Kick-off memo: GPS camera quadcopter with propeller guards

A hobby distributor wants a ready-to-fly quadcopter for beginners, sold through its own shops. It plans on 50,000 a year. Its customers fly in gardens and living rooms, hit things, and come back to the counter for spares. The aircraft must therefore take small knocks, and be repairable at home.

**Flight**
- Below 250 g at take-off, for the C0 class.
- 18 minutes of hover on one charge, at a mean draw of 24 W.
- Full thrust at least 1.4 times the weight.
- Holds its place hands-off, outdoors and indoors over a patterned floor.
- Works with the distributor's 2.4 GHz transmitter.
- Dry weather only. Expect dust and short grass.

**Camera**
- Live picture from the nose. The pilot tilts the view from level to at least 70 degrees down.
- On a flat floor, at least 10 mm stays free under the body and the camera, wherever the camera points.

**Size**
- Ready to fly, with guards on, it drops into a case compartment of 370 x 370 x 80 mm.

**Knocks**
- A landing on one corner at 10 g, which is 20 N, breaks nothing.
- Drifting at 0.5 m/s into a flat wall, nose, tail or side first, must not bring the wall or the guard into the blades.
- If a rotor is blocked, all rotors stop within half a second.

**Battery**
- It comes out by hand, without tools. Releasing it takes no more than 6 N, and it stays in at 10 g.
- It charges outside the aircraft, in the distributor's 7.4 V balance charger, which has four contacts: plus, middle tap, thermistor and minus.

**Spares**
- The owner changes propellers, guards and landing gear with nothing more than a small cross-head screwdriver.
- A propeller of the wrong hand must not go on.

Processes and suppliers are open.

---

**Where the 24 W goes**

I plan for 195 g, so each rotor carries 0.48 N in hover. The electronics and lights, with the losses in switches and leads, take close to 5 W, which leaves 19 W for four rotors. A two-cell pack of 1.0 Ah holds 7.4 Wh and weighs 44 g. At 24 W it lasts 7.4 / 24 = 0.31 h, or 18.5 minutes. There is nothing to waste, so rotor efficiency decides the layout.

**Large, slow rotors need a gear**

I take two-bladed rotors of 145 mm on a square of 155.6 mm, 10.6 mm apart. About 165 mm would fill the case completely; 145 mm leaves room to lift the aircraft out. The arms need no hinges, since the whole aircraft fits unfolded.

An 8.5 x 20 mm coreless motor wants to run above 20,000 rpm. Driving a propeller directly at five times the speed, the same thrust needs a diameter of 145 / √5 = 65 mm and √5 = 2.2 times the power. The pack would then last under 10 minutes. A brushless motor on the rotor's own shaft would save gears and brushes, but it needs six switches a motor instead of two, one to drive and one to brake. I accept brush wear and gear one brushed motor down 5:1.

At full thrust the rotor needs 10 mN·m at 5,800 rpm. The motor gives 2.2 mN·m at 1.5 A, so 11 mN·m before gear losses. Its speed at 7.2 V is (7.2 - 1.5 x 1.6) x 45,000 / 7.4 = 29,000 rpm, which is 5,800 at the rotor. In hover it takes 0.93 A at 5.2 V, and four take 19.3 W.

**One carrier holds motor, gears and bearings in line**

A 10-tooth pinion and a 50-tooth gear of module 0.3 need their shafts 9 mm apart. If the two shell halves held them, every shell error would reach the teeth. So one moulded carrier of glass-filled nylon holds the motor and two 3 x 6 x 2 mm bearings, and the shells only clamp its flange. The nylon pinion runs on an acetal gear. The gear's hub pushes the lift, 0.8 N at most, into the lower bearing.

Each motor heats itself with 0.93² x 1.6 = 1.4 W in hover. Air enters through the leg, passes the open pod floor and leaves by slots over the motor. Nothing is sealed, which suits dry weather only.

**Propellers that cannot be swapped**

The shafts end in a 2.6 mm hexagon for one hand and a 2.5 mm square for the other. Either wrong pairing overlaps by about 0.17 mm a side. One M1.6 screw under a snap-in cap traps the hub. The blades are polypropylene, which bends before it breaks.

**Guards only where a wall can reach**

A full ring round each rotor would need two rims and two gaps between neighbours, about 26 mm where there are 10.6. A flat wall never gets in there. Each guard therefore covers about 100 degrees on the outside, and one shape serves all four pods.

The gap from blade tip to guard is about 10 mm. I estimate the guard's stiffness at 1 N/mm. At 0.5 m/s it then gives 0.5 x √(0.195 / 1000) m = 7 mm. Bending also lifts the struts toward the blade tips, by at least as much, which makes this the guard's weak spot. The guards are polypropylene with 30% glass and clip onto the carrier's tube without tools.

**The shells are the frame**

An inner chassis would add mass and carry little. Two ABS shells with 1 mm walls, closed by 22 screws from below, form box-shaped arms. With 20 N on one foot, the moment 42 mm inboard of the rotor is 20 x 47 = 940 N·mm. The arm there is about 15 x 16 mm with a section modulus near 190 mm³, so it sees 5 N/mm². If the halves slide on each other it is nearer 20, still within ABS.

The legs are separate polycarbonate pieces, three screws each. Moulded onto the shell, one broken leg would scrap the shell. They also cover the gears.

**A camera that looks under its own nose**

The camera sits in a housing on two trunnions, and the nose is open below it. A servo on the same axis would reach 7.6 + 14.5 = 22 mm from the middle, where the nose is only about 16 mm to a side. So the 2 g servo sits behind, and two equal cranks and a 0.8 mm wire make a parallelogram. A torsion spring takes up the play. It needs 1.3 N·mm with the lens level and 3.0 with it down; the servo is rated for 10.

Outdoors the GPS module under the rear hump holds position. Indoors a second camera looks down through the belly.

**Pack, current and leads**

The pack forms the lower tail and slides in on rails. A sprung lever hooks behind a ledge in the shell. Its spring gives 0.62 N/mm and is squeezed 7.0 to 7.9 mm, so the finger needs 4.3 to 4.9 N. The hook holds 1.1 mm deep and lifts 1.5.

A stalled motor would draw 7.4 / 1.6 = 4.6 A. The controller limits each to 2 A, and after 0.2 s it cuts off all four and brakes them. The peak is then 8.5 A, through a 10 A blade plug and fuse. Motor leads lie in slotted ribs inside the arms, so the closing shell cannot pinch them. The camera's ribbon has a slack loop at the pivot. Board leads end in plugs.

With the current merely off, the rotors would coast. With about 1.3 mN·m·s of spin against 6 mN·m of drag, which fades, they would keep 1 / (1 + 6 x 0.3 / 1.3) = 42% of their speed 0.3 s later. So a second switch shorts each motor. From hover the motor makes 22,500 x 7.4 / 45,000 = 3.7 V and drives 3.7 / 1.6 = 2.3 A through itself, which brakes the rotor with 2.3 x 2.2 / 1.5 x 5 = 17 mN·m. The brake fades with the speed, which falls to 1/e every 1.3 / 17 = 0.08 s, and to about 2% in 0.3 s.

A motor's switch can fail closed, and the controller can hang. One common switch therefore feeds all four motors. The controller opens it first at every stop, also when a shunt shows current that it has not called for. A watchdog opens it when the controller fails; the rotors then coast.

**Moulds for nearly everything**

At 50,000 aircraft a year, and 200,000 legs, guards and carriers, moulding suits all plastic pieces. It asks for even walls near 1 mm, draft, and few side slides. The rotor shafts are cold-headed stainless steel, tapped and ground. Wire pieces are bent or coiled. Motors, bearings, servo, cameras, radio modules, connectors, cell and screws are bought.

**From the inside out, and back in again**

Video board, drives, camera and servo go down into the lower shell. The deck then covers the battery's tunnel and takes the flight board and the GPS module, and the upper shell closes everything. Only then do the shafts with their gears go up through the bearings from below, followed by legs, propellers, caps and guards. A damaged shaft or gear thus comes out with one leg and one propeller off. A worn motor is worse: legs and rotors come off first, then 22 screws.

**Check against the brief**

- Mass below 250 g: met at the planned 195 g. Adding up the pieces suggests 203 g, or 212 g with the larger pack, still to be weighed.
- 18 minutes at 24 W: missed. It works out only at 195 g, with an empty pack at the end. At 203 g the draw rises to about 25 W and the time falls to 17.6 minutes, a miss. Before release the pack must grow to 1.2 Ah, about 53 g, in a larger tunnel: at 212 g the draw is about 26.5 W, and 18 minutes take 8.0 of 8.9 Wh. That is still above your 24 W, which needs 17 g off elsewhere. I have yet to find those grams, and to make room for the tunnel between the deck's posts, the video board and the catch. The hover time is then to be tested.
- Thrust 1.4 times the weight: 4 x 80 g gives 1.5 at 212 g and 7.2 V; to be tested. Below about 6.8 V it falls under 1.4; if a nearly empty pack sags further, the motors need a faster winding.
- Holding position: to be tested. The rear motor leads pass about 14 mm from the middle of the GPS module, which holds the compass, and the board with the gyro has no soft mounts. If either disturbs it, the leads must move or the board get such mounts.
- Transmitter: 2.4 GHz receiver fitted; pairing to be tested.
- Dry use with dust and grass: to be tested. Open bearings and vents let grit in; if it does harm, shielded bearings and finer vents must follow.
- Live picture: camera and Wi-Fi module fitted; reception beside the 2.4 GHz receiver is to be tested.
- View 70 degrees down: met, 80.
- 10 mm free below: met, 12.4 mm at the belly lens and about the same under the tilted camera.
- Case: met, 330 x 328 x 72 mm.
- Landing at 20 N: low stress on paper; drops to be tested, above all on the front arms, whose flanks are cut for lights. The stress there is still to be worked out.
- Wall at 0.5 m/s: to be tested. A guard that takes it alone gives 7 of its 10 mm, and its rising struts may touch the blade tips first: they start about 9 mm below and rise 7 or more, while their higher outer parts move in under the tips. They must become stiffer or run lower.
- Blocked rotor: missed as modelled. Cut off after 0.3 s and unbraked, the rotors keep 1 / (1 + 6 x 0.2 / 1.3) = 52% of their hover speed at 0.5 s. The brakes and the earlier cut must go in and be tested. On paper they leave about 2% of the speed at 0.5 s, and friction in brushes and gears must take the rest by then. Gear load is to be tested too, since braking from full thrust puts about twice the driving torque on the teeth, and also that a quick spin-up, which reaches the 2 A limit too, does not trip the cut. The brakes rely on the controller: if it is dead, the rotors coast past half a second. The common switch is to be tried with a dead controller and with a motor's switch failed closed. Only pulling the pack disconnects everything.
- Pack release below 6 N: met at the middle of the finger pad, with 4.9 N, but missed behind it: 1.4 mm nearer the pins it takes 4.9 x 7.6 / 6.2 = 6 N. The spring must become softer, and the blade plug's grip be measured.
- Pack stays in at 10 g: met. About 70 g with the larger pack pulls with 7 N. The pull acts up to 1.7 mm below the lever's pins and tends to open it, but only from 4.3 x 7.6 / 1.7 = 19 N.
- Charger: the pack's socket has all four contacts; its fit on the charger's plug is to be tested.
- Spares by screwdriver: to be tested, since the propeller's cap must first come out by fingernail; if it will not, it needs a notch.
- No wrong propeller: the shapes do not fit; whether the soft hub can be forced on is to be tested. If so, the keys must differ more.

The model that follows still has the smaller pack, and lacks the brakes, the common switch, the watchdog and the 0.2 s cut.

design.py (build123d, millimetres) builds the pieces and their assembly, and ends with product, the parts list, where each made piece names the folder of its shop programs. Its other words: bodies: what moves as one, the first standing still; joins: how the copies of a body hold; joints: a tree, each at 0 in the pose drawn; after: joints that move first; holds_by: the pair that keeps a setting, or hand, or load; stops: copies that meet at the end of a range; loops: pins that close a linkage; couples: gears, screws, belts and cables; springs: their two ends; cables: drawn only; order: each copy with the way it comes from, and how far; show: about six seconds of the product at work; comes_out: pulls right out; yearly: how many are made in a year; spec: the ratings, loads, sizes and flows of such a product; turn: leaves its place by turning; aside: pushed off its place meanwhile; drives: what moves each axis; balances: it walks, flies, swims or balances; tolerances: datums, sizes and fits that matter, by piece. Part 1 of 3:

FILE: design.py
"""GPS camera quadcopter with propeller guards. The nose points to -y, and the feet stand on z = 0."""

import math
from functools import cache

from build123d import *


# ------------------------------------------------------------------ Layout
ROTOR_D = 145
ROTOR_XY = 77.8  # 220 across the diagonal
ARM_ANGLE = 37.5  # from the x axis
CORNERS = FRONT_RIGHT, FRONT_LEFT, REAR_LEFT, REAR_RIGHT = [(-1, -1), (1, -1), (1, 1), (-1, 1)]
ROTORS = ["front right", "front left", "rear left", "rear right"]
BLADE_ANGLES = [34, 140, 38, 134]
WALL, RIB = 1.0, 0.9
DRAFT = 0.6  # on bosses, ribs and wells
SHUT_OFF = 3  # draft where steel shuts on steel
PLAY = 0.1  # a side, round pieces that lie in a moulded seat
PRESS = 0.08  # interference of moulded hubs on knurled or flatted shafts
GATE_MARK = 0.4  # room for what is left of a gate
SEAM_BODY, SEAM_POD = 36, 43  # the seam between the shells climbs along the arms
SEAM_FROM, SEAM_TO = 24, 61  # x at which its climb starts and ends
GROOVE_HIGH, GROOVE_DEEP = 0.2, 0.3  # the shadow line along the seam
UNDER, BEHIND = 12, 66  # a level under the belly and one behind the tail, where bosses and cuts start

# ------------------------------------------------------------------ Skin
NOSE_Y, TAIL_Y = -65.5, 61
END_CROWN, NOSE_EDGE, TAIL_EDGE = 300, 0.8, 3  # the end faces are crowned for draft
# y, half width, belly, back, fullness of the back, half width at the belly's corner
FUSELAGE = [
    (-67, 11.7, 18.6, 42.8, 0.91, 10.4),
    (-59, 14.3, 16.7, 45.2, 0.90, 12.1),
    (-51, 16.3, 15.2, 47.0, 0.90, 13.4),
    (-42, 17.9, 14.4, 48.1, 0.90, 14.2),
    (-31, 19.2, 14.0, 48.7, 0.89, 14.6),
    (-19, 19.9, 14.0, 49.4, 0.88, 14.6),
    (-6, 20.2, 14.0, 50.8, 0.86, 14.6),
    (7, 20.2, 14.1, 52.4, 0.84, 14.6),
    (19, 20.2, 14.8, 53.5, 0.82, 15.0),
    (30, 20.1, 16.0, 53.7, 0.81, 15.6),
    (39, 19.9, 16.6, 53.2, 0.81, 16.2),
    (46, 19.4, 16.9, 52.0, 0.81, 16.0),
    (52, 18.2, 17.5, 49.9, 0.81, 15.2),
    (56, 16.3, 18.8, 47.5, 0.81, 13.4),
    (59, 13.8, 20.8, 45.0, 0.81, 11.1),
    (62, 10.0, 24.2, 41.6, 0.81, 8.0),
]
WAIST, SHELL_GATE_W = max(row[1] for row in FUSELAGE), 5  # the upper shell is gated under its rim, where it is widest
CHIN_Y = -44.5  # the step under the nose
CHIN = [(-69, 13.6, 21.0, 9.6), (-57, 17.4, 18.3, 11.4), (CHIN_Y + 3, 20.4, 16.2, 12.6)]  # y, half width, underside, its corner
# distance from the rotor's axis, half widths toward the waist and toward the nose or tail, underside, top
ARM = [
    (-6, 6.2, 6.2, 37.0, 50.0),
    (-18, 6.4, 6.4, 35.4, 49.4),
    (-30, 6.7, 6.7, 33.4, 48.6),
    (-42, 7.4, 7.3, 31.2, 47.4),
    (-54, 8.3, 8.1, 28.9, 46.2),
    (-66, 9.5, 9.2, 26.2, 45.3),
    (-78, 12.0, 10.6, 23.4, 45.0),
    (-90, 17.0, 12.2, 20.6, 45.2),
]
ARM_FULL = 0.8
POD_BOTTOM, POD_TOP, POD_R = 33.5, 58.6, 12.5
# z, reach outward, reach toward the arm, half width
POD = [
    (26, 10.6, 12.4, 10.4),
    (POD_BOTTOM, 11.9, 14.8, 11.7),
    (38, 12.3, 16.2, 12.1),
    (SEAM_POD, POD_R, 17.3, 12.3),
    (48, 12.2, 17.4, 12.0),
    (52.5, 11.7, 16.2, 11.4),
    (56, 11.2, 14.1, 10.8),
    (POD_TOP, 10.6, 11.8, 10.2),
]
POD_CROWN = [(56.9, 10.7, 13.1, 10.3), (POD_TOP, 10.3, 11.5, 9.9)]  # as POD; it stands in from the wall by a small step
POD_EDGE, POD_INNER_EDGE, POD_BLEND, ROOT_BLEND = 1.3, 1.8, 5.5, 3.5
SCOOP_HALF, SCOOP_FLOOR, SCOOP_CROWN, SCOOP_END = 14, 49.3, 0.6, 16  # the scoop in the back ends at the grille, which leans at 45 degrees
SPINE = [(-14, 2.8, 0.4), (0, 0.4, -0.03)]  # the ridge behind the button: y, half width, height over the scoop

# ------------------------------------------------------------------ Screws, bosses and ribs
BIG, SMALL, TINY = 1.7, 1.4, 1.2  # tapping screws
TAPPING_HEAD = {BIG: (3.2, 1.4), SMALL: (2.7, 1.15), TINY: (2.3, 1.0)}
BIG_LENGTH, SMALL_LENGTH, SHORT_LENGTH = 6, 4, 3
PILOT = {BIG: 1.3, SMALL: 1.05, TINY: 0.9}  # at the bottom of the drafted hole
CLEAR = {BIG: 1.9, SMALL: 1.6, TINY: 1.5}
BOSS_D, SMALL_BOSS_D, PILOT_DEPTH = 3.6, 3.0, 5.4
WELL_D = 3.7
WELL_POST_D, WELL_FLOOR = 5.6, 1.2
NOSE_SCREW = (9.5, -60.3)
NOSE_POST_END = NOSE_SCREW[1] + WELL_POST_D / 2
ROOT_SCREWS = [(17.4, -39), (17.4, -20.5), (17.4, 23.5), (17, 45.5)]
ARM_SCREW = -45.5  # along the arm
POD_SCREW = (-3.5, 8.2)
LEG_SCREW, LEG_TAB_SCREW = (5.5, 8.4), -18.5
COMBS = [(-24, -3.2), (ARM_SCREW, -4.6), (-58, -3.5)]  # slotted ribs for the wires: along the arm, and the slot off its middle
COMB_SUNK, COMB_SLOT, COMB_MOUTH = 1.2, (1.5, 3), 0.5  # under the seam; the slot pinches a pair of motor wires
COLLAR_HIGH = 1.5  # on the arm's post, round the upper shell's boss

# ------------------------------------------------------------------ Openings and trim
SOCKET_W, SOCKET_TOP = 14.8, 48.6  # for the guard
TOP_VENT_RADII, TOP_VENT_W, TOP_VENT_ARC = (6.0, 8.4), 1.1, 70
SHOULDER_VENTS, SHOULDER_VENT = ((6, 16.2), (17.5, 15.6), (29, 14.5)), (2.8, 0.8)  # angle and radius of each pair of slits
HUMP_VENT_X, HUMP_VENT_YS, HUMP_VENT = 15.8, (26, 37), (9, 0.8)
BELLY_PITCH, BELLY_FIRST, DIMPLE_DEPTH = 3, -29.5, 0.25
BELLY_VENT = (2.2, 0.8)  # with square ends
BELLY_OPEN = [(0, 1, 8), (0, 17, 18), (1, 17, 20), (2, 0, 9), (2, 15, 20), (3, 0, 16)]  # column, first and last row
BELLY_SUNK = [(1, 1, 9), (3, 17, 20), (4, -3, 17)]  # where the pattern is only sunk in
BELLY_MARK_Y, BELLY_MARK_D = 16, 2
FLOW_Y, FLOW_RING, FLOW_RING_Z, FLOW_RING_HIGH, FLOW_LENS_D = 5.3, (14.5, 9.4), 12.4, 2.2, 6
HOLLOW_Y, HOLLOW, HOLLOW_TOP = 36.8, (14, 4), 17.1  # for the finger that presses the catch
TAB_AT, TAB = (18.2, 36, 20.9), (5.6, 3.4, 2.2)  # the orange tab
TAB_RIB, TAB_GROOVE = 1.2, 0.3  # its root lies in the grooves of two ribs
WINDOW_ENDS = ((-28.5, 6.65), (-51, 7.9))  # along the arm, and off its middle
WINDOW, WINDOW_PROUD, WINDOW_PAD, WINDOW_PAD_HIGH = (22.5, 3.2), 0.6, (28, 8.4), 0.3
WINDOW_SEAT, WINDOW_FLANGE = 1.3, (24.5, 4.6, 1.0)
LED_BOARD, LED_BOARD_BACK = (20, 5, 0.8), 4.3
BUTTON_Y, BUTTON, BUTTON_TOP = -19.5, (12, 6.4), 50.2
BUTTON_STOP, BUTTON_TRAVEL, BUTTON_BOSS_D, BUTTON_GRIP = 47.2, 0.3, 3.9, 2.2  # its boss is pressed on the switch's plunger
BUTTON_GAP = 0.4  # under its collar, so that the closed shells never press the switch
BUTTON_FLANGE = BUTTON_STOP - BUTTON_GAP
GRILLE_HALF, GRILLE_HIGH, GRILLE_RIBS, GRILLE_PITCH, GRILLE_GROOVE = 13.8, 4.3, 13, 2, 0.4
GRILLE_TONGUE, GRILLE_TONGUE_AT = (14, 2, 1.0), 1.9  # up the leaning wall
BEZEL_TOP, BEZEL_FOOT, BEZEL_HALF, BEZEL_THICK, BEZEL_CROWN, BEZEL_CORNER = 42.2, 21.5, 11, 1.4, 0.8, 3
BEZEL_NECK, BEZEL_HEAD, BEZEL_TAB_HIGH = 8, 11, 1.6

# ------------------------------------------------------------------ Rotor drive, in its pod's coordinates
MODULE, GEAR_TEETH, PINION_TEETH, TOOTH_SHIFT, BACKLASH = 0.3, 50, 10, 0.3, 0.08
RATIO = GEAR_TEETH / PINION_TEETH
MOTOR_X = -MODULE * (GEAR_TEETH + PINION_TEETH) / 2
MOTOR_D, MOTOR_LENGTH, MOTOR_SHAFT_D, MOTOR_SHAFT_OUT = 8.5, 20, 1.0, 4.5  # 8520 coreless motor
MOTOR_Z = POD_BOTTOM + WALL
MOTOR_TOP = MOTOR_Z + MOTOR_LENGTH
BEARING, BALL_D = (3, 6, 2), 0.8  # MR63: bore, outside, width
MOTOR_RIBS, MOTOR_RIB_D, MOTOR_PRESS, BEARING_PRESS = 6, 1.0, 0.09, 0.06  # crush ribs centre the can, and glue fills the gaps between them
KNURL_RIDGES, KNURL_D, KNURL_LENGTH, PINION_BORE = 8, 1.08, 2.4, 0.99  # on the motor's shaft
END_PLAY = 0.3  # of the rotor in its bearings
SHAFT_D, SHAFT_FOOT, SHAFT_TOP, SHAFT_CHAMFER = BEARING[0] - 0.01, 29.5, 64.5, 0.3  # it slips through the bearings
KEY_A, KEY_B = (6, 2.6, 0), (4, 2.5, 45)  # sides, across flats, turn: neither hand of propeller goes on the other's shaft
KEY_FOOT, KEY_PLAY = SHAFT_TOP - 4.5, 0.02
PROP_SCREW, PROP_SCREW_LENGTH, TAP_DRILL, TAP_DEPTH, TAP_DRILL_DEPTH = 1.6, 3, 1.25, 3.7, 4.6  # M1.6
PROP_SCREW_WASHER = (4.2, 0.3)  # it seats on the shaft's end, and only traps the hub
GEAR_Z, GEAR_FACE, GEAR_HUB_D, THRUST_D = 30.7, 1.8, 5.4, 4.2
GEAR_HOLES, GEAR_HOLE_D, GEAR_HOLE_R = 5, 2.6, 4.5
PINION_FLOOR, PINION_FACE, PINION_WAY_D = 0.6, 3.8, 4.8  # the shaft's end stops on the pinion's floor
PINION_Z = MOTOR_Z - MOTOR_SHAFT_OUT - PINION_FLOOR
TUBE_D, TUBE_TOP, TUBE_BORE = 8, POD_TOP - 0.2, 4.8
SLEEVE_D, SLEEVE_FOOT, SLEEVE_TOP, WEB_W = 10.6, 38.6, 49, 4.6
SADDLE_ANGLE = 100  # to each side: so much of the sleeve runs on down to the shelf that the can stands on
AIR_WAY_X, AIR_WAY_D = -7.6, 12.2  # in the pod's floor, round the motor
FLANGE_THICK, FLANGE_D, EAR_D, CARRIER_PARTING = 1.2, 11, 4.0, SEAM_POD - 0.5
LEAD_IN = 0.3

# ------------------------------------------------------------------ Propeller and cap
NECK_D, NECK_FOOT, HUB_D, HUB_FOOT, HUB_TOP = 6.2, TUBE_TOP + END_PLAY, 10, 63.8, 68.6
CAP_D, CAP_TOP = 8.6, 72.4
CAP_FOOT = HUB_TOP + GATE_MARK
HUB_RECESS_D, HUB_WEB, CAP_CROWN, HUB_HAUNCH = 6.4, SHAFT_TOP, 1.2, 0.6
CAP_FINGER, CAP_SLIT, CAP_BARB_W = 0.95, 1.7, 2.2
CAP_RELIEF = (0.4, 0.8)  # wide and high, inside the fingers' tips: bent inward, they pass the hub screw's washer
CAP_BARB, CAP_BARB_Z, HUB_GROOVE = 0.2, HUB_WEB + 0.6, 0.16  # the groove is shallow enough to strip off its core
# radius, leading edge y and z, trailing edge y and z, thickness
BLADE = [
    (2.4, 3.3, 66.8, -3.3, 65.2, 2.0),
    (7, 4.6, 67.1, -4.7, 64.1, 1.7),
    (12, 6.0, 67.3, -6.9, 62.5, 1.5),
    (17, 7.1, 67.4, -9.6, 60.7, 1.4),
    (21, 7.6, 67.4, -11.6, 59.4, 1.3),
    (24.5, 7.8, 67.4, -12.5, 59.0, 1.3),
    (28, 7.8, 67.5, -12.1, 59.5, 1.3),
    (34, 7.5, 67.5, -10.9, 60.8, 1.2),
    (42, 7.0, 67.6, -9.3, 62.2, 1.2),
    (51, 6.3, 67.7, -7.7, 63.6, 1.1),
    (60, 5.4, 67.9, -6.1, 64.8, 1.0),
    (67, 4.7, 68.0, -4.9, 65.5, 1.0),
    (70.5, 4.2, 68.0, -4.2, 65.9, 0.9),
    (ROTOR_D / 2 - 0.1, 3.0, 67.8, -3.2, 66.2, 0.9),
]
CAMBER = 0.05
AIRFOIL = [(0, 0), (0.01, 1.0), (0.1, 0.7), (0.5, 0.9), (0.9, 1.2), (0.99, 1.2), (1, 0)]  # poles: share of the chord, share of the thickness

# ------------------------------------------------------------------ Guard, the same at all four pods
GUARD_FOOT, GUARD_ROOT_TOP = SEAM_POD + 0.05, SOCKET_TOP - 0.15
GUARD_MID = (GUARD_FOOT + GUARD_ROOT_TOP) / 2
GUARD_PLATE, FORK_WALL, FORK_REACH, FORK_STEM = 2.6, 1.1, 2.0, 2.4  # the fork clips on the carrier's tube
FORK_LEAD = 1.2
GUARD_KEY, GUARD_KEY_X, GUARD_KEY_FOOT = (1.9, 1.0), 8.55, 47.1  # a rib in the socket, which stops a guard that is upside down
RIM_Z, RIM_DIMPLE = 70, (2.4, 4, 0.4)
# angle from the arm's line, radius, width, height
RIM = [(0, 85.2, 4.4, 2.3), (5, 84.7, 3.9, 2.3), (12, 84.2, 3.3, 2.4), (20, 84.3, 3.0, 2.5), (28, 85.0, 2.9, 2.7),
       (36, 85.6, 2.8, 2.9), (42, 85.4, 2.7, 3.3), (47, 85.0, 2.8, 3.8), (49.5, 84.8, 2.9, 3.9), (51, 84.7, 2.0, 2.7)]
STRUT_ANGLE, STRUT_FROM = 37, 2  # in plan, from a point on the arm's line
# distance along the strut in plan, z, width, depth
STRUT = [(8.6, GUARD_MID, 2.2, 4.6), (20, 46.0, 2.1, 4.6), (34, 46.8, 2.1, 4.6), (48, 48.3, 2.0, 4.5), (60, 50.6, 2.0, 4.2),
         (69.5, 54.2, 2.0, 3.8), (76.5, 58.7, 1.9, 3.3), (81.3, 64.2, 1.9, 2.7), (83.4, RIM_Z, 1.9, 2.0)]
OVAL = [(1, 0), (0.95, 1.12), (0, 1.17), (-0.95, 1.12), (-1, 0)]  # poles of half a bar's section

# ------------------------------------------------------------------ Leg
LEG_WALL, COLLAR_FOOT, COLLAR_EDGE = 1.1, 26.6, 1.3
COLLAR = [(COLLAR_FOOT, 10.8, 12.5, 10.4), (POD_BOTTOM, 11.8, 14.6, 11.6)]  # as POD
FIN_TOE, FIN_OUT, FIN_BACK = 7.0, 10.75, -12.0
FIN = [(FIN_TOE, 0), (3.2, 0), (2.6, 10), (-9.2, 13.4), (-10.8, 16.2), (FIN_BACK, COLLAR_FOOT + 0.6), (FIN_OUT, COLLAR_FOOT + 0.6)]  # x, z
# z, half width, outer edge, inner edge
FIN_PLAN = [(-1, 3.1, FIN_TOE - 0.35, -8.5), (COLLAR_FOOT + 3, 5.6, FIN_OUT + 0.05, FIN_BACK - 0.1)]
FIN_ROUND = (0.36, 0.45)  # how far the outer and the inner edge bulge, as shares of the half width
FLARE, FLARE_FROM = [(19, 9.1, 9.1, 6.4), (28.5, 10.9, 10.9, 10.5)], 7.3  # as POD: the fin's outer edge widens into the collar, beyond this x
LEG_WINDOW = [(5.2, 25.6), (-8.6, 25.6), (-7.6, 15.4), (2.6, 13.0)]
LEG_NOTCH_D, LEG_FLANGE = 3.0, 1.0
GEAR_ROOM_D = MODULE * GEAR_TEETH + 1
LEG_TAB_W, LEG_TAB_TOP, LEG_TAB_FROM, LEG_TAB_CORNER = 4.2, 37, -15, 1.4  # the tab lies in a pocket under the arm

# ------------------------------------------------------------------ Camera and its tilt drive
PIVOT_Y, PIVOT_Z, TILT = -52.5, 26.4, 80
SLOT_HALF, SLOT_END, SLOT_TOP = 6.4, -45, 22
DRUM_D, DRUM_HALF, BARREL_D, BARREL_LENGTH, LENS_D = 14, 6.1, 10.4, 13.2, 8.2
CHEEK_X, CHEEK_THICK, CHEEK_TOP, CHEEK_END = SLOT_HALF + 0.65, 1.1, 28.3, PIVOT_Y + 4  # the walls that carry the trunnions
TRUNNION_D, STUB_D, STUB_FLAT = 3.6, 3.0, 1.1  # the stub has the size of the servo's output
SENSOR, SENSOR_BACK, DOWEL_AT, DOWEL_D, RIBBON_WAY = (8.5, 3), 1.0, (2.2, 4.6), 1.1, (5, 1.2)
CRANK_X, CRANK_THICK, CRANK_R, CRANK_HUB_D, CRANK_W, CRANK_ANGLE = 7.9, 2.0, 4.5, 5.0, 2.8, 35
ROD_D, ROD_BEND, ROD_X = 0.8, 1.2, 11.2
CRANK_END, STUB_OUT = CRANK_X + CRANK_THICK, 0.8  # the camera's stubs stand out past crank and tilt spring
STUB_SLOT, STUB_END = (1.7, 0.5), CRANK_END + STUB_OUT  # deep and wide, for the tang of the tilt spring
KEEPER_X, KEEPER_W, KEEPER_WAY = -CRANK_END - 0.8, 6, 3.6  # a fork on the deck, which passes the stub and stops the spring's coil
TILT_WIRE, TILT_COIL_R, TILT_PITCH, TILT_TANG_BEND = 0.3, 2, 0.33, 0.5  # the spring takes up the linkage's play
TILT_COILS, TILT_LEAN, TILT_PRELOAD = 5, 20, 60  # its leg leans forward on the nose post
SERVO, SERVO_END_X, SERVO_Y, SERVO_FOOT, SERVO_RIBS = (14.5, 8.2, 16), -10.3, -38.3, 19.8, (1.1, 3.5)
SERVO_Z, SERVO_SHAFT, SERVO_LUG, SERVO_LEAD_WAY = SERVO_FOOT + SERVO[1] / 2, 5, (1, 6.2, 2), (-13.4, -51.6)

# ------------------------------------------------------------------ Battery
PACK_HALF, PACK_FRONT, PACK_FOOT, PACK_TOP, PACK_CORNER = 13.8, -30, 19.8, SEAM_BODY - 0.2, 3
PACK_NOSE, LID_NOSE = 1.5, 0.5  # lead-in chamfers
PACK_TAIL_Y, TONGUE_Y, TONGUE_HALF, TONGUE_CORNER, PACK_GAP = 51, 41, 10.4, 2, 0.2
LID_Z, PACK_FLOOR = PACK_TOP - WALL, PACK_FOOT + WALL
WELD_W, WELD_DEEP, WELD_INSET = 0.5, 0.15, 0.8  # steps inside the case's rim, which the lid's weld ridges melt into
RAILS, RAIL_TOP = ((-28, -9), (-5, 45)), 25  # from and to y; the video board's leads pass between them
CELL, CELL_Y, CELL_PAD, PROTECTION = (25, 60, 13.3), 5.7, (22, 7, 1.0), (20, 2.6, 3)  # the pads are squeezed to 0.7
CELL_FRONT, CELL_BACK, CELL_TOP = CELL_Y - CELL[1] / 2, CELL_Y + CELL[1] / 2, PACK_FLOOR + CELL[2]
PLUG, PLUG_BLADE, BLADE_XS, BLADE_Z = (12, 3.2, 10), (0.6, 3.2, 4), (3.75, 1.25), 30.6  # outer poles: power; inner: mid tap and thermistor
PLUG_GAP = 0.5  # the tail meets the shell, and the catch drops in, before the pack meets the plug
PLUG_Y, PLUG_SCREW_X = PACK_FRONT - PLUG_GAP - PLUG[1] / 2, 8
JACK_W, JACK_FLANGE, JACK_FOOT, JACK_BACK = 12, 23.4, 27.4, PACK_FRONT + 3.9
BULKHEAD_Y, BULKHEAD_GAP, PROTECTION_Z = JACK_BACK + 0.65, 10, PACK_FLOOR + 1  # it takes the plug's force past the cell
CATCH_Y, CATCH, CATCH_FACE, CATCH_NECK_Y, CATCH_GROOVES, CATCH_PITCH = 45.4, (16.4, 6.2), 16.2, 41.3, 3, 1.5
CATCH_TOP, CATCH_POCKET_X, CATCH_TAIL = PACK_FLOOR + 1.2, 5, 1.6
CATCH_PIN_Y, CATCH_PIN_Z, CATCH_PIN_D, CATCH_PIN_HALF, CATCH_SWING = 53, 20.2, 2, 8.2, 6.5  # the catch is a lever on two pins
CATCH_FORK, CATCH_SWEEP = (1.2, 7), 0.3  # the ribs that its pins lie in; how far its face swings forward
HOOK_W, HOOK_FRONT, HOOK_BACK, HOOK_TIP = 10, 36.1, 39.4, 18.5
SPRING_D, SPRING_WIRE, SPRING_COILS, SPRING_FREE, SPRING_SEAT, STEM_D = 4.0, 0.45, 13, 24, 17.8, 2.4
LID_LIPS = ((BULKHEAD_Y + 2.6, 4), (CATCH_Y - 2, 12))  # y and length

# ------------------------------------------------------------------ Deck, boards and leads
DECK_SCREWS, DECK_FORKS, DECK_EAR_W = [(16.2, -27.2), (16.2, 12.5)], ROOT_SCREWS[2:], 4.4  # the shells clamp its forks
DECK_TOP, DECK_HALF, DECK_FRONT, DECK_BACK = SEAM_BODY + WALL, 14.3, -62.4, DECK_FORKS[1][1] + DECK_EAR_W / 2
DECK_SIDE = [(DECK_HALF - 3, DECK_FRONT), (DECK_HALF - 1, DECK_FRONT + 14), (DECK_HALF, DECK_FRONT + 20), (DECK_HALF, DECK_BACK)]
DECK_WINDOW_YS, DECK_WINDOW, DECK_RIB_TOP = (-9, 8), (17, 14), DECK_TOP + 2.8
CRADLE_Y, CRADLE_X, CRADLE_W = -2, 16, 8
BOARD, BOARD_Y, BOARD_Z, BOARD_CORNER = (29, 66, 1.0), -17, 41.2, 4
BOARD_TOP = BOARD_Z + BOARD[2]
BOARD_SCREW_X, BOARD_SCREW_YS, BOARD_HOLE_D = 11.5, (-39, 13), 2
SWITCH_POST_D, SWITCH_POST_GAP = 2.4, 0.3  # backs the board when the button is pressed hard
SWITCH, PLUNGER_D, PLUNGER_FLANGE = (5.2, 1.5, 4.3), 2, (3, 0.5, 0.7)  # side, height of the body and over the plunger; its flange: diameter, height, level
GPS_Y, GPS_SIDE, GPS_SEAT, GPS_TAPE, GPS_RIB_AT = 31, 20, 40, 1.0, 7
GPS_SHIELD, GPS_BOARD, GPS_PATCH = (17, 2), 0.8, (18, 4)
VIDEO, VIDEO_Y, VIDEO_Z, VIDEO_SCREW = (20, 32, 0.6), -15.5, 17.7, (5.6, -1.2)
VIDEO_SOCKETS, VIDEO_SOCKET, VIDEO_SHIELD = {"flow": (0, 13), "front": (-5, -13.5)}, (7, 3, 1), (16, 18, 1.6)
VIDEO_PLUG_X, VIDEO_PLUG_Y = 7, -7  # under it: the lead's plug on the left, the antenna's on the right
FLOW_BODY, FLOW_SEAT = (8, 2.6), 15.6
ANTENNA, ANTENNA_X, ANTENNA_Y = (3, 16, 0.4), 12.8, 36  # on the deck: the radio's on the left, the video board's on the right
# Pico-EZmate sockets on the flight board: x, y, the way that each faces in degrees from +x, poles
SOCKETS = {"front right": (-11.2, -33.4, 180, 2), "front left": (11.2, -33.4, 0, 2), "rear left": (9.8, 3.5, 90, 2), "rear right": (-9.8, 3.5, 90, 2),
           "right light": (-11.2, -27.2, 180, 3), "left light": (11.2, -27.2, 0, 3), "servo": (-10.4, -45, 270, 3),
           "video": (11.2, -14, 0, 4), "gps": (0, 12.7, 90, 5)}
SOCKET_MOUTH, SOCKET_PITCH, SOCKET_LONG, SOCKET_FLOOR, MATED_HIGH = 2.5, 1.2, 4.5, 0.3, 1.55
POWER_Y, POWER_MOUTH, POWER_SOCKET, POWER_PITCH = -45.3, 4.2, (12, 7.6, 2), 2  # Pico-Lock socket of 4 poles, two for each lead of the battery
POWER_PLUG, POWER_PLUG_OUT, POWER_LEAD_XS = (9.6, 7, 1.5), 2, (2.2, 3.7)  # and where its wires leave the blade plug
UFL_AT, UFL_BASE, UFL_POST, UFL_CAP, UFL_TAIL = (7, 12.2), (3, 3, 0.35), (2, 1.25), (2.8, 2), 3  # U.FL antenna connector; diameter and top of post and cap
LED_PADS, LED_PAD_PITCH = 5.6, 1.7  # three holes, about this place along the LED board
MOTOR_WIRE, POWER_WIRE, PACK_WIRE, SIGNAL_LEAD, RIBBON, COAX = 0.8, 1.3, 1.6, 1.0, 0.2, 0.8

PODS = [Pos(sx * ROTOR_XY, sy * ROTOR_XY) * Rot(Z=sy * (ARM_ANGLE if sx > 0 else 180 - ARM_ANGLE)) for sx, sy in CORNERS]
LEFT_PODS = PODS[1:3]
BOARD_SCREWS = [(side * BOARD_SCREW_X, y) for y in BOARD_SCREW_YS for side in (1, -1)]
UP = (Align.CENTER, Align.CENTER, Align.MIN)
DOWN = (Align.CENTER, Align.CENTER, Align.MAX)
CUT = Mode.SUBTRACT
SIDES = (1, -1)


# ================================================================== Helpers
def tan(degrees):
    return math.tan(math.radians(degrees))


def polar(r, degrees):
    return r * math.cos(math.radians(degrees)), r * math.sin(math.radians(degrees))


def both(*points):
    """Each point on the left and on the right."""
    return [(side * x, y) for x, y in points for side in SIDES]


def in_pods(*points):
    """Points of a pod, on both sides of the arm's line, in all four pods."""
    return [tuple((pod * Pos(x, y * side)).position)[:2] for pod in PODS for x, y in points for side in (SIDES if y else (1,))]


def seam_z(x):
    climb = (abs(x) - SEAM_FROM) / (SEAM_TO - SEAM_FROM)
    return SEAM_BODY + (SEAM_POD - SEAM_BODY) * min(max(climb, 0), 1)


def on_arm(corner, along, off, z=None):
    """A point of an arm; off counts toward the nose or the tail. Without z it lies on the seam."""
    x, y, _ = (PODS[2] * Pos(along, off)).position
    return Vector(corner[0] * x, corner[1] * y, seam_z(x) if z is None else z)


def peg(at, d, tip, root, draft=DRAFT):
    """An upright cone of diameter d at its tip, which thickens toward its root."""
    wide = d / 2 + abs(root - tip) * tan(draft)
    radii = (wide, d / 2) if root < tip else (d / 2, wide)
    return Solid.make_cone(*radii, abs(root - tip), Plane((*at, min(tip, root))))


def block(at, size, tip, root, draft=DRAFT):
    """An upright block of that size at its tip, which thickens toward its root."""
    grow = 2 * abs(root - tip) * tan(draft)
    return Solid.make_loft([Wire.make_rect(size[0] + g, size[1] + g, Plane((*at, z))) for z, g in ((tip, 0), (root, grow))], ruled=True)


def prism_x(outline, half):
    """An outline of (y, z) points, drawn out to both sides."""
    return Solid.extrude(Face(Wire.make_polygon([(-half, y, z) for y, z in outline])), (2 * half, 0, 0))


def ring(poles):
    """A closed, smooth outline inside the polygon of its poles."""
    return Wire([Edge.make_bspline(poles, range(len(poles) + 1), 3, periodic=True)])


def oval(upper, lower):
    """A closed outline of two curves that run the same way between the same ends, each given by its poles."""
    return Wire([Edge.make_bezier(*upper), Edge.make_bezier(*lower[::-1])])


def section(a, b, bottom, top, upper, lower):
    """An upright outline that is widest at the seam points a and b. upper, lower: its corners, as shares of half width and height."""
    a, b = Vector(a), Vector(b)
    mid, half = (a + b) / 2, (b - a) / 2
    above, below = ([(0.985, 0.48 * up * high), (across, up * high), (0.68 * across * up**2, high)]
                    for high, (across, up) in ((top - mid.Z, upper), (bottom - mid.Z, lower)))
    side = [*below[::-1], (1.0075, -(above[0][1] + below[0][1]) / 4), *above]
    poles = [mid + half * u + Vector(0, 0, v) for u, v in side] + [mid - half * u + Vector(0, 0, v) for u, v in side[::-1]]
    return ring(poles[2:] + poles[:2])


def egg(z, out, back, half):
    """A level outline round a rotor's axis, drawn out toward the arm."""
    swell = 3 / (2 + math.cos(math.radians(30)))
    spokes = [polar(1, angle) for angle in range(90, 450, 30)]
    return ring([(swell * (out * c + (back - out) * min(c, 0) ** 3), swell * half * s, z) for c, s in spokes])


def inset(rows, wall, signs):
    """The rows of the room inside a wall; signs says which columns grow or shrink with it."""
    out = []
    for k, row in enumerate(rows):
        a, b = rows[max(k - 1, 0)], rows[min(k + 1, len(rows) - 1)]
        slopes = [(q - p) / (b[0] - a[0]) for p, q in zip(a, b)]
        out.append([v + s * wall * math.hypot(1, m) for v, s, m in zip(row, signs, slopes)])
    return out


# ================================================================== The skin, from which the shells and the battery's tail are cut
def between_ends(wall):
    """All that lies between the crowned faces of nose and tail."""
    with BuildPart() as part:
        with BuildSketch(Plane.YZ):
            with BuildLine():
                nose = CenterArc((NOSE_Y + END_CROWN, SEAM_BODY), END_CROWN - wall, 172, 16)
                tail = CenterArc((TAIL_Y - END_CROWN, SEAM_BODY), END_CROWN - wall, -8, 16)
                Line(nose @ 1, tail @ 0)
                Line(tail @ 1, nose @ 0)
            make_face()
        extrude(amount=40, both=True)
    return part.part


def chin_cut(wall):
    """What the chin lacks against the line of the belly."""
    with BuildPart() as part:
        with Locations((0, CHIN_Y + wall, SEAM_BODY - 8)):
            Box(36, 23, 21, align=(Align.CENTER, Align.MAX, Align.MAX))
        add(Solid.make_loft([section((-half, y, SEAM_BODY), (half, y, SEAM_BODY), under, 50, (0.9, 0.9), (corner / half, 1))
                             for y, half, under, corner in inset(CHIN, wall, (0, -1, 1, -1))]), mode=CUT)
    return part.part


def behind_grille(offset):
    """All behind the leaning wall at the scoop's end, moved back by offset."""
    y = SCOOP_END + offset * math.sqrt(2)
    return prism_x([(y - 8, SCOOP_FLOOR - 8), (y + 16, SCOOP_FLOOR + 16), (y + 16, SCOOP_FLOOR - 8)], 40)


def scoop(wall):
    half, edge = SCOOP_HALF + 0.4 * wall, SCOOP_FLOOR - SCOOP_CROWN - wall
    with BuildPart() as part:
        with BuildSketch(Plane.XZ.offset(-SCOOP_END - 12)):
            with BuildLine():
                ThreePointArc((-half, edge), (0, SCOOP_FLOOR - wall), (half, edge))
                Polyline((half, edge), (half + 8, edge + 8), (-half - 8, edge + 8), (-half, edge))
            make_face()
        extrude(amount=64)
        add(behind_grille(wall), mode=CUT)
    return part.part


def fuselage(wall):
    return Solid.make_loft([section((-half, y, SEAM_BODY), (half, y, SEAM_BODY), belly, back, (full, full + 0.03), (corner / half, 1))
                            for y, half, belly, back, full, corner in inset(FUSELAGE, wall, (0, -1, 1, -1, 0, -1))])


@cache
def arm(wall):
    """The rear left arm."""
    return Solid.make_loft([section(on_arm(REAR_LEFT, along, -waist), on_arm(REAR_LEFT, along, end), under, top, (ARM_FULL,) * 2, (ARM_FULL,) * 2)
                            for along, waist, end, under, top in inset(ARM, wall, (0, -1, -1, 1, -1))])


def limb(wall):
    """The rear left arm, blended into its pod."""
    with BuildPart() as part:
        add(PODS[2] * Solid.make_loft([egg(*row) for row in inset(POD, wall, (0, -1, -1, -1))]))
        split(bisect_by=Plane.XY.offset(POD_TOP - wall if wall else POD_CROWN[0][0]), keep=Keep.BOTTOM)
        if not wall:
            add(PODS[2] * Solid.make_loft([egg(*row) for row in POD_CROWN], ruled=True))
        fillet(part.faces().sort_by(Axis.Z)[-1].edges(), POD_INNER_EDGE if wall else POD_EDGE)
        add(arm(wall))
        fillet(part.edges(Select.NEW), POD_BLEND + wall)
        with Locations(PODS[2] * Pos(0, 0, POD_BOTTOM + wall)):
            Cylinder(21, 12, align=DOWN, mode=CUT)
    return part.part


@cache
def skin(wall):
    """The left half of the body, wall inside its outer face."""
    rear = limb(wall)
    with BuildPart() as part:
        add(fuselage(wall))
        add(between_ends(wall), mode=Mode.INTERSECT)
        fillet(part.faces().sort_by(Axis.Y)[-1].edges(), TAIL_EDGE - wall)
        if not wall:
            fillet(part.faces().sort_by(Axis.Y)[0].edges(), NOSE_EDGE)
        for one in (rear, rear.mirror(Plane.XZ)):
            add(one)
            fillet(part.edges(Select.NEW), ROOT_BLEND + wall)
        split(bisect_by=Plane.YZ)
        add(chin_cut(wall), mode=CUT)
        add(scoop(wall), mode=CUT)
    return part.part


def whole(half):
    """A left half joined to its mirror image."""
    return half.fuse(half.mirror(Plane.YZ), glue=True)


def seam_side(side, lift=0.0, reach=120):
    """The left half of all that lies above (1) or below (-1) the seam."""
    far = SEAM_BODY + 45 * side
    outline = [(x, -reach, seam_z(x) + lift) for x in (0, SEAM_FROM, SEAM_TO, reach)] + [(reach, -reach, far), (0, -reach, far)]
    return Solid.extrude(Face(Wire.make_polygon(outline)), (0, 2 * reach, 0))


def wall_between(outer, room, within):
    """The wall between an outer body and the room inside it, as far as it lies within a third."""
    return within.cut(Compound([*(Solid.make_box(300, 300, 300, Plane((-150, -150, -150))) - outer).solids(), *room.solids()]))


def window_plane(corner, level=False):
    """The outer face of a front arm at its light window."""
    a, b = (on_arm(corner, *end) for end in WINDOW_ENDS)
    along = Vector((a - b).X, (a - b).Y, 0 if level else (a - b).Z)
    return Plane((a + b) / 2, x_dir=along, z_dir=Vector(along.Y, -along.X, 0) * corner[0])


@cache
def padded_skin():
    """The skin with the raised pad round the light window, and the ridge on its back."""
    spine = [Wire.make_polygon([(0, y, SCOOP_FLOOR + high), (half, y, SCOOP_FLOOR - 0.1), (0, y, SCOOP_FLOOR - 0.5)]) for y, half, high in SPINE]
    with BuildPart() as pad:
        with BuildSketch(window_plane(FRONT_LEFT).offset(-3)):
            RectangleRounded(*WINDOW_PAD, 2.5)
        extrude(amount=5)
        add(arm(-WINDOW_PAD_HIGH).mirror(Plane.XZ), mode=Mode.INTERSECT)
    return skin(0) + pad.part + Solid.make_loft(spine, ruled=True)


def light_holder(tip, root):
    """The seat of the light window, and two ribs that hold it and its board"""
    face = window_plane(FRONT_LEFT, level=True)
    flat, deep = Plane((face.origin.X, face.origin.Y, 0), x_dir=face.x_dir).location, LED_BOARD_BACK + WALL
    return [flat * block((0, WINDOW_SEAT - 2), (WINDOW_FLANGE[0] + 2, 4), tip, root),
            *(flat * block((side * LED_BOARD[0] / 2, deep / 2), (2.2, deep), tip, root) for side in SIDES)]


def seam_notches():
    """Rooms for what the two shells trap between them: light window, LED board and the bezel's neck."""
    with BuildPart() as part:
        with BuildSketch(window_plane(FRONT_LEFT).offset(-WINDOW_SEAT)):
            SlotOverall(WINDOW[0] + 2 * PLAY, WINDOW[1] + 2 * PLAY)
        extrude(amount=3)
        with BuildSketch(window_plane(FRONT_LEFT).offset(-WINDOW_SEAT)):
            SlotOverall(WINDOW_FLANGE[0] + 2 * PLAY, WINDOW_FLANGE[1] + 2 * PLAY)
        extrude(amount=-WINDOW_FLANGE[2] - 2 * PLAY)
        with BuildSketch(window_plane(FRONT_LEFT, level=True).offset(-LED_BOARD_BACK - PLAY)):
            Rectangle(LED_BOARD[0] + 2 * PLAY, LED_BOARD[1] + 2 * PLAY)
        extrude(amount=LED_BOARD[2] + 2 * PLAY)
        with Locations((0, NOSE_Y, SEAM_BODY)):
            Box(BEZEL_NECK + 2 * PLAY, 4, BEZEL_TAB_HIGH + 2 * PLAY)
    return part.solids()


def shell_screws():
    """x, y, top of the lower post and foot of the upper boss, for the screws that close the shells.
    At nose and tail the deck lies between, in the pods the carrier."""
    arms = [on_arm(corner, ARM_SCREW, 0) for corner in CORNERS]
    return ([(*at, SEAM_BODY, DECK_TOP) for at in both(NOSE_SCREW, *DECK_FORKS)] + [(*at, SEAM_BODY, SEAM_BODY) for at in both(*ROOT_SCREWS[:2])]
            + [(*at, at.Z) for at in arms] + [(*at, SEAM_POD - FLANGE_THICK, SEAM_POD) for at in in_pods(POD_SCREW)])


def leg_screws():
    """x, y and the face of the lower shell that each leg screw draws against."""
    return [(*at, POD_BOTTOM) for at in in_pods(LEG_SCREW)] + [(*at, LEG_TAB_TOP) for at in in_pods((LEG_TAB_SCREW, 0))]


def tab_outline(more, longer=0.0):
    """The tab of a leg, seen from above."""
    with BuildSketch() as outline:
        with Locations((LEG_TAB_FROM + more, 0)):
            Rectangle(LEG_TAB_FROM - LEG_TAB_SCREW + LEG_TAB_W / 2 + 2 * more + longer, LEG_TAB_W + 2 * more, align=(Align.MAX, Align.CENTER))
        fillet(outline.vertices().group_by(Axis.X)[0], LEG_TAB_CORNER + more)
    return outline.sketch


def tab_pocket(wall):
    """The pocket under the arm for the leg's tab, grown by wall."""
    with BuildPart() as pocket:
        with BuildSketch(Plane.XY.offset(LEG_TAB_TOP + wall)):
            add(tab_outline(PLAY + wall, GATE_MARK))
        extrude(amount=-6, taper=-DRAFT)
    return pocket.part


def left(places):
    return [place for place in places if place[0] > 0]


def nose_arch(half, y_from, y_to):
    """The opening that the lens looks through, open downward."""
    with BuildPart() as part:
        with BuildSketch(Plane.XZ.offset(-y_to)):
            with BuildLine():
                ThreePointArc((-half, PIVOT_Z), (0, PIVOT_Z + half), (half, PIVOT_Z))
                Polyline((half, PIVOT_Z), (half + 0.2, 10), (-half - 0.2, 10), (-half, PIVOT_Z))
            make_face()
        extrude(amount=y_to - y_from)
    return part.part


def behind(y, top):
    """All behind a wall that leans forward through y at the seam."""
    return prism_x([(y + (SEAM_BODY - z) * tan(SHUT_OFF), z) for z in (top, UNDER)] + [(BEHIND, UNDER), (BEHIND, top)], SEAM_FROM - 1)


def tail_zone(gap, tongue_top):
    """All of the lower body that belongs to the battery, with gap round it: the tail, and the tongue that carries the catch."""
    root = PACK_TAIL_Y + (SEAM_BODY - UNDER) * tan(SHUT_OFF) - gap
    side = [(TONGUE_HALF + gap, TONGUE_Y - gap), (TONGUE_HALF + gap, root), (SEAM_FROM - 2, root), (SEAM_FROM - 2, TAIL_Y)]
    with BuildPart() as part:
        add(behind(PACK_TAIL_Y - gap, SEAM_BODY + 4))
        with BuildSketch(Plane.XY.offset(UNDER)) as tongue:
            Polygon(*side, *[(-x, y) for x, y in side[::-1]], align=None)
            fillet(tongue.vertices().group_by(Axis.Y)[1].sort_by(Axis.X)[1:3], TONGUE_CORNER - gap)
            fillet(tongue.vertices().group_by(Axis.Y)[0], TONGUE_CORNER + gap)
        extrude(amount=tongue_top - UNDER)
    return part.part


def pack_box(gap, front, back, top):
    """The battery's body: a drafted box with round lower edges and a chamfered nose."""
    half, foot = PACK_HALF + gap, PACK_FOOT - gap
    lean = (PACK_TOP - foot) * tan(DRAFT)
    with BuildPart() as part:
        add(block((0, (front + back) / 2), (2 * (half - lean), back - front - 2 * lean), foot, top))
        fillet(part.faces().sort_by(Axis.Z)[0].edges().filter_by(Axis.Y), PACK_CORNER + gap)
        chamfer(part.faces().sort_by(Axis.Y)[0].edges().sort_by(Axis.Z)[:-1], PACK_NOSE + 2 * gap * tan(22.5) / math.sqrt(2))
    return part.part


def diamonds(runs):
    """Places in the belly's pattern of slots at 45 degrees."""
    return [Pos((column + 0.5) * BELLY_PITCH, BELLY_FIRST + row * BELLY_PITCH) * Rot(Z=45 if (row + column) % 2 else -45)
            for column, first, last in runs for row in range(first, last + 1)]


def belly_dimples():
    """The part of the pattern that is only sunk in, and the round mark behind the downward lens."""
    with BuildPart() as dimples:
        with BuildSketch(Plane.XY.offset(UNDER)):
            with Locations(*diamonds(BELLY_SUNK)):
                Rectangle(*BELLY_VENT)
            with Locations((0, BELLY_MARK_Y)):
                Circle(BELLY_MARK_D / 2)
        extrude(amount=9)
        add(fuselage(DIMPLE_DEPTH), mode=CUT)
    return dimples.solids()


# ================================================================== Upper shell: its left half, then the whole
def upper_room():
    """The room under the skin, less bosses, ribs and collars"""
    bosses = [peg((x, y), BOSS_D, foot - 3 if foot == SEAM_BODY else foot, POD_TOP + 1) - peg((x, y), PILOT[BIG], post + PILOT_DEPTH, foot - 4)
              for x, y, post, foot in left(shell_screws())]  # in the body the seam trims them
    keys = [pod * block((GUARD_KEY_X + 2, 0), (GUARD_KEY[0] + 4, GUARD_KEY[1]), GUARD_KEY_FOOT, POD_TOP) for pod in LEFT_PODS]  # the socket trims them
    with BuildPart() as room:
        add(skin(WALL))
        add(seam_side(1, -2), mode=Mode.INTERSECT)
        add(bosses + keys, mode=CUT)
        add(light_holder(SEAM_BODY - 3, SOCKET_TOP + 3), mode=CUT)
        with BuildSketch(Plane.XY.offset(BUTTON_STOP)):  # collar that guides the button
            with Locations((0, BUTTON_Y)):
                SlotOverall(BUTTON[0] + 2.4, BUTTON[1] + 2.4, rotation=90)
        extrude(amount=4, mode=CUT)
    return room.part

def upper_holes():
    with BuildPart() as holes:
        with BuildSketch(Plane.XY.offset(POD_TOP - 1.2)):  # way for the carrier's tube, and the slots over the motor
            with Locations(*LEFT_PODS):
                Circle(TUBE_D / 2 + 2.5 * PLAY)
                for r in TOP_VENT_RADII:
                    SlotArc(Edge.make_circle(r, start_angle=180 - TOP_VENT_ARC / 2, end_angle=180 + TOP_VENT_ARC / 2), TOP_VENT_W)
        extrude(amount=2)
        with BuildSketch(Plane.XY.offset(SOCKET_TOP + 0.6)):  # slits in the pods' shoulders
            with Locations(*[pod * Rot(Z=180 + angle) * Pos(r, 0) for pod in LEFT_PODS for a, r in SHOULDER_VENTS for angle in (a, -a)]):
                SlotOverall(*SHOULDER_VENT)
        extrude(amount=10)
        with BuildSketch(Plane.XY.offset(BUTTON_STOP - 1.5)):
            with Locations(*[(HUMP_VENT_X, y) for y in HUMP_VENT_YS]):
                SlotOverall(*HUMP_VENT, rotation=90)
            with Locations((0, BUTTON_Y)):
                SlotOverall(BUTTON[0] + 0.4, BUTTON[1] + 0.4, rotation=90)
            with Locations((0, SCOOP_END + GRILLE_TONGUE_AT + PLAY)):  # window for the grille's tongue
                Rectangle(GRILLE_TONGUE[0] + 2 * PLAY, GRILLE_TONGUE[1] + 4 * PLAY)
        extrude(amount=10)
    return holes.solids()


def upper_notches():
    guard_socket = block((POD_R - WALL, 0), (8, SOCKET_W), SOCKET_TOP, SEAM_POD - 2, SHUT_OFF)
    guard_socket -= block((GUARD_KEY_X, 0), GUARD_KEY, GUARD_KEY_FOOT, POD_TOP)
    return [*seam_notches(), *(pod * guard_socket for pod in LEFT_PODS)]


def make_upper_shell():
    with BuildPart() as half:
        add(wall_between(padded_skin(), upper_room(), seam_side(1)))
        add(upper_notches(), mode=CUT)
        add(upper_holes(), mode=CUT)
    return whole(half.part)


# ================================================================== Lower shell: its left half, then the whole
def lower_outside():
    """The skin with its pads, screw wells and blind holes."""
    with BuildPart() as body:
        add(padded_skin())
        add(seam_side(-1, 3), mode=Mode.INTERSECT)
        add([pod * tab_pocket(0) for pod in LEFT_PODS], mode=CUT)
        with Locations((0, FLOW_Y, FLOW_RING_Z)):
            add(Solid.make_cone(FLOW_RING[1] / 2, FLOW_RING[0] / 2, FLOW_RING_HIGH, Plane(Vector(), x_dir=(0, -1, 0), z_dir=(0, 0, 1)), 180))
        add([peg((x, y), WELL_D, post - WELL_FLOOR, UNDER) for x, y, post, _ in left(shell_screws())], mode=CUT)
        add([peg((x, y), PILOT[SMALL], z + SMALL_LENGTH - 0.3, z - 1) for x, y, z in left(leg_screws())], mode=CUT)
        add(belly_dimples(), mode=CUT)
        with BuildSketch(Plane.XY.offset(HOLLOW_TOP)):
            with Locations((0, HOLLOW_Y)):
                SlotOverall(HOLLOW[0] - 1, HOLLOW[1] - 1)
        extrude(amount=-1.5, taper=-40, mode=CUT)
    return body.part


def battery_cradle():
    """Rails and cross ribs that the battery slides in, with the deck's posts. The last two ribs also hold the flank tab"""
    with BuildPart() as cradle:
        add([block((PACK_HALF + PACK_GAP + RIB / 2, (start + end) / 2), (RIB, end - start), RAIL_TOP, UNDER) for start, end in RAILS])
        add([block((CRADLE_X, y), (CRADLE_W, RIB), SEAM_BODY - 1, UNDER) for _, y in DECK_SCREWS])
        add(block((CRADLE_X, CRADLE_Y), (CRADLE_W, RIB), PACK_FOOT + 4, UNDER))
        add([block((CRADLE_X, TAB_AT[1] + side * ((TAB[1] + TAB_RIB) / 2 - TAB_GROOVE)), (CRADLE_W, TAB_RIB), PACK_FOOT + 4, UNDER) for side in SIDES])
        add(block((PACK_HALF + 2, TAB_AT[1]), (3, TAB[1]), TAB_AT[2], UNDER))  # the floor of its slot
        add(pack_box(PACK_GAP, PACK_FRONT - 2, TAIL_Y, SEAM_BODY), mode=CUT)
        add([peg(at, BOSS_D, SEAM_BODY + 3, UNDER) for at in DECK_SCREWS])
        add([peg(at, PILOT[BIG], SEAM_BODY - PILOT_DEPTH - 0.2, SEAM_BODY + 4) for at in DECK_SCREWS], mode=CUT)
    return cradle.solids()


def floor_seats():
    """Seats of the servo, the downward camera and the video board, and the ledge for the catch's hook"""
    with BuildPart() as seats:
        add([block((x, SERVO_Y), (RIB, SERVO[1] + 2 * (WALL + PLAY)), SERVO_FOOT + 2, UNDER) for x in SERVO_RIBS])
        add(block((0, SERVO_Y), (SERVO[0], SERVO[1] + 2 * PLAY), SERVO_FOOT, SEAM_BODY), mode=CUT)
        add(block((0, FLOW_Y), (FLOW_BODY[0] + 2 * (WALL + PLAY),) * 2, FLOW_SEAT + 1.6, UNDER))
        add(block((0, FLOW_Y), (FLOW_BODY[0] + 2 * PLAY,) * 2, FLOW_SEAT, SEAM_BODY), mode=CUT)
        add(peg(VIDEO_SCREW, SMALL_BOSS_D, VIDEO_Z, UNDER))
        add(peg(VIDEO_SCREW, PILOT[TINY], VIDEO_Z + VIDEO[2] - SHORT_LENGTH - 0.5, VIDEO_Z + 1), mode=CUT)
        add(block((0, VIDEO_Y - VIDEO[1] / 2 + 0.6), (VIDEO[0] - 8, RIB), VIDEO_Z, UNDER))
        add(block((0, HOOK_BACK + PACK_GAP + 2), (2 * (TONGUE_HALF - WALL), 4), PACK_FOOT - PACK_GAP, UNDER))
        add(block((0, HOLLOW_Y), (HOLLOW[0] + 2 * WALL, HOLLOW[1] + 2 * WALL), HOLLOW_TOP + WALL, UNDER))
    return seats.solids()


def camera_cheek():
    """The wall of the camera's slot, with the seat of its trunnion and the nose screw's post"""
    with BuildPart() as cheek:
        add(block((CHEEK_X, NOSE_Y), (CHEEK_THICK, 2 * (CHEEK_END - NOSE_Y)), CHEEK_TOP, UNDER))
        add(block((NOSE_SCREW[0] + 1.2, NOSE_Y), (WELL_POST_D + 2.4, 2 * (NOSE_POST_END - NOSE_Y)), SEAM_BODY + 3, UNDER))
        with BuildSketch(Plane.YZ):
            with Locations((PIVOT_Y, PIVOT_Z + 2)):
                SlotCenterToCenter(4, TRUNNION_D + 2 * PLAY, rotation=90)
        extrude(amount=SLOT_HALF + 2, mode=CUT)
    return cheek.solids()


def comb_top(along):
    return on_arm(REAR_LEFT, along, 0).Z - COMB_SUNK


def comb(along, off):
    """A rib across the rear left arm, with a slot that holds the wires down and clear of posts and rim"""
    top, (wide, deep) = comb_top(along), COMB_SLOT
    edge = [(wide / 2, top - deep), (wide / 2, top - COMB_MOUTH), (wide / 2 + 2 * COMB_MOUTH, top + COMB_MOUTH)]
    reach = off if along == ARM_SCREW else 0  # beside the post, it spans the waist side only
    with BuildPart() as rib:
        add(block((along, reach), (RIB, 2 * abs(reach or POD_R)), top, COLLAR_FOOT))
        add(Pos(along, off) * prism_x(edge + [(-y, z) for y, z in edge[::-1]], RIB), mode=CUT)
    return PODS[2] * rib.part


def lower_room():
    """The room over the skin, less posts, ribs and seats"""
    posts = [peg((x, y), WELL_POST_D, post + 3 if post == seam_z(x) else post, UNDER - 2) for x, y, post, _ in left(shell_screws())[1:]]  # the seam trims most
    ribs = [rib for rear in (comb(*place) for place in COMBS) for rib in (rear, rear.mirror(Plane.XZ))]
    with BuildPart() as room:
        add(skin(WALL))
        add(seam_side(-1, 2), mode=Mode.INTERSECT)
        add(posts + ribs, mode=CUT)
        add([peg((x, y), SMALL_BOSS_D, z + SMALL_LENGTH + 0.7, POD_BOTTOM) for x, y, z in left(leg_screws())], mode=CUT)
        add([pod * tab_pocket(WALL) for pod in LEFT_PODS], mode=CUT)
        add([*battery_cradle(), *floor_seats(), *camera_cheek()], mode=CUT)
        add(light_holder(SEAM_POD + 3, COLLAR_FOOT), mode=CUT)
    return room.part


def lower_side():
    """All below the seam, less its groove, with the collars that centre the upper shell's arm bosses."""
    rim = [face for face in (skin(GROOVE_DEEP) & seam_side(-1)).faces().filter_by(GeomType.PLANE) if face.normal_at().Z > 0.9]
    with BuildPart() as side:
        add(seam_side(-1, -GROOVE_HIGH))
        extrude(rim, amount=2 * GROOVE_HIGH, dir=(0, 0, -1))
        for corner in (FRONT_LEFT, REAR_LEFT):
            x, y, z = on_arm(corner, ARM_SCREW, 0)
            add(peg((x, y), WELL_POST_D - PLAY, z + COLLAR_HIGH, z - 1))
            add(peg((x, y), BOSS_D + 2 * PLAY, z, z + 2, SHUT_OFF), mode=CUT)
    return side.part


def lower_holes():
    with BuildPart() as holes:
        add([peg((x, y), CLEAR[BIG], post + 0.3, post - WELL_FLOOR - 0.3) for x, y, post, _ in left(shell_screws())])
        with BuildSketch(Plane.XY.offset(POD_BOTTOM - 0.5)):  # seat of the carrier's tube, and the way of the motor's cooling air
            with Locations(*LEFT_PODS):
                Circle(TUBE_D / 2 + PLAY)
                with Locations((AIR_WAY_X, 0)):
                    Circle(AIR_WAY_D / 2)
        extrude(amount=1.8)
        with BuildSketch(Plane.XY.offset(UNDER)):
            with Locations(*diamonds(BELLY_OPEN)):
                Rectangle(*BELLY_VENT)
            with Locations((0, FLOW_Y)):
                Circle(FLOW_LENS_D / 2 + PLAY)
        extrude(amount=VIDEO_Z + 0.5 - UNDER)
    with BuildPart() as slot:  # the camera's slot; it leans where its steel shuts on the core
        with BuildSketch(Plane.XY.offset(SLOT_TOP)):
            with Locations((0, SLOT_END - SLOT_HALF - 8)):
                SlotCenterToCenter(16, 2 * SLOT_HALF - 0.4, rotation=90)
        extrude(amount=UNDER - SLOT_TOP, taper=-SHUT_OFF)
        add(nose_arch(SLOT_HALF + 0.1, NOSE_Y - 1, NOSE_Y + 4) - behind(NOSE_Y + 1.4, SEAM_BODY))
    return [*holes.solids(), slot.part]


def lower_notches():
    return [*seam_notches(), tail_zone(PACK_GAP, SEAM_BODY + 4)]


def tab_slot():
    return Pos(TAB_AT) * Box(TAB[0] + 2 * (GATE_MARK + PLAY), TAB[1] + 2 * PLAY, TAB[2] + 2 * PLAY)


def gate_relief():
    """Room in the left rim for what is left of the upper shell's gate"""
    return block((WAIST, 0), (3 * WALL, SHELL_GATE_W + 1), SEAM_BODY - GATE_MARK - PLAY, SEAM_BODY + 1, SHUT_OFF)


def make_lower_shell():
    with BuildPart() as half:
        add(wall_between(lower_outside(), lower_room(), lower_side()))
        add(lower_notches(), mode=CUT)
        add(lower_holes(), mode=CUT)
    return whole(half.part) - [tab_slot(), gate_relief()]


# ================================================================== Trim
def make_bezel():
    arch, half, foot = SLOT_HALF + 0.8, BEZEL_HALF, BEZEL_FOOT
    shoulder = Vector(half - 0.4, BEZEL_TOP - BEZEL_CROWN)
    with BuildPart() as bezel:
        with BuildSketch(Plane.XZ.offset(-NOSE_Y)) as face:
            with BuildLine():
                ThreePointArc((-shoulder.X, shoulder.Y), (0, BEZEL_TOP), shoulder)
                for side in SIDES:
                    ThreePointArc((side * shoulder.X, shoulder.Y), (side * half, PIVOT_Z + 6), (side * (half - 1.1), foot))
                    Polyline((side * (half - 1.1), foot), (side * (arch + 0.1), foot), (side * arch, PIVOT_Z))
                ThreePointArc((-arch, PIVOT_Z), (0, PIVOT_Z + arch), (arch, PIVOT_Z))
            make_face()
            fillet(face.vertices().group_by(Axis.Y)[-1], BEZEL_CORNER)
            fillet(face.vertices().group_by(Axis.Y)[0], 1.1)
        extrude(amount=BEZEL_THICK)
        fillet(bezel.faces().sort_by(Axis.Y)[0].edges(), 0.9)
        with Locations((0, NOSE_Y, SEAM_BODY)):  # a T-shaped tab, which the shells trap
            Box(BEZEL_NECK, WALL + 2 * PLAY, BEZEL_TAB_HIGH, align=(Align.CENTER, Align.MIN, Align.CENTER))
        with Locations((0, NOSE_Y + WALL + 2 * PLAY, SEAM_BODY)):
            Box(BEZEL_HEAD, WALL, BEZEL_TAB_HIGH, align=(Align.CENTER, Align.MIN, Align.CENTER))
    return bezel.part
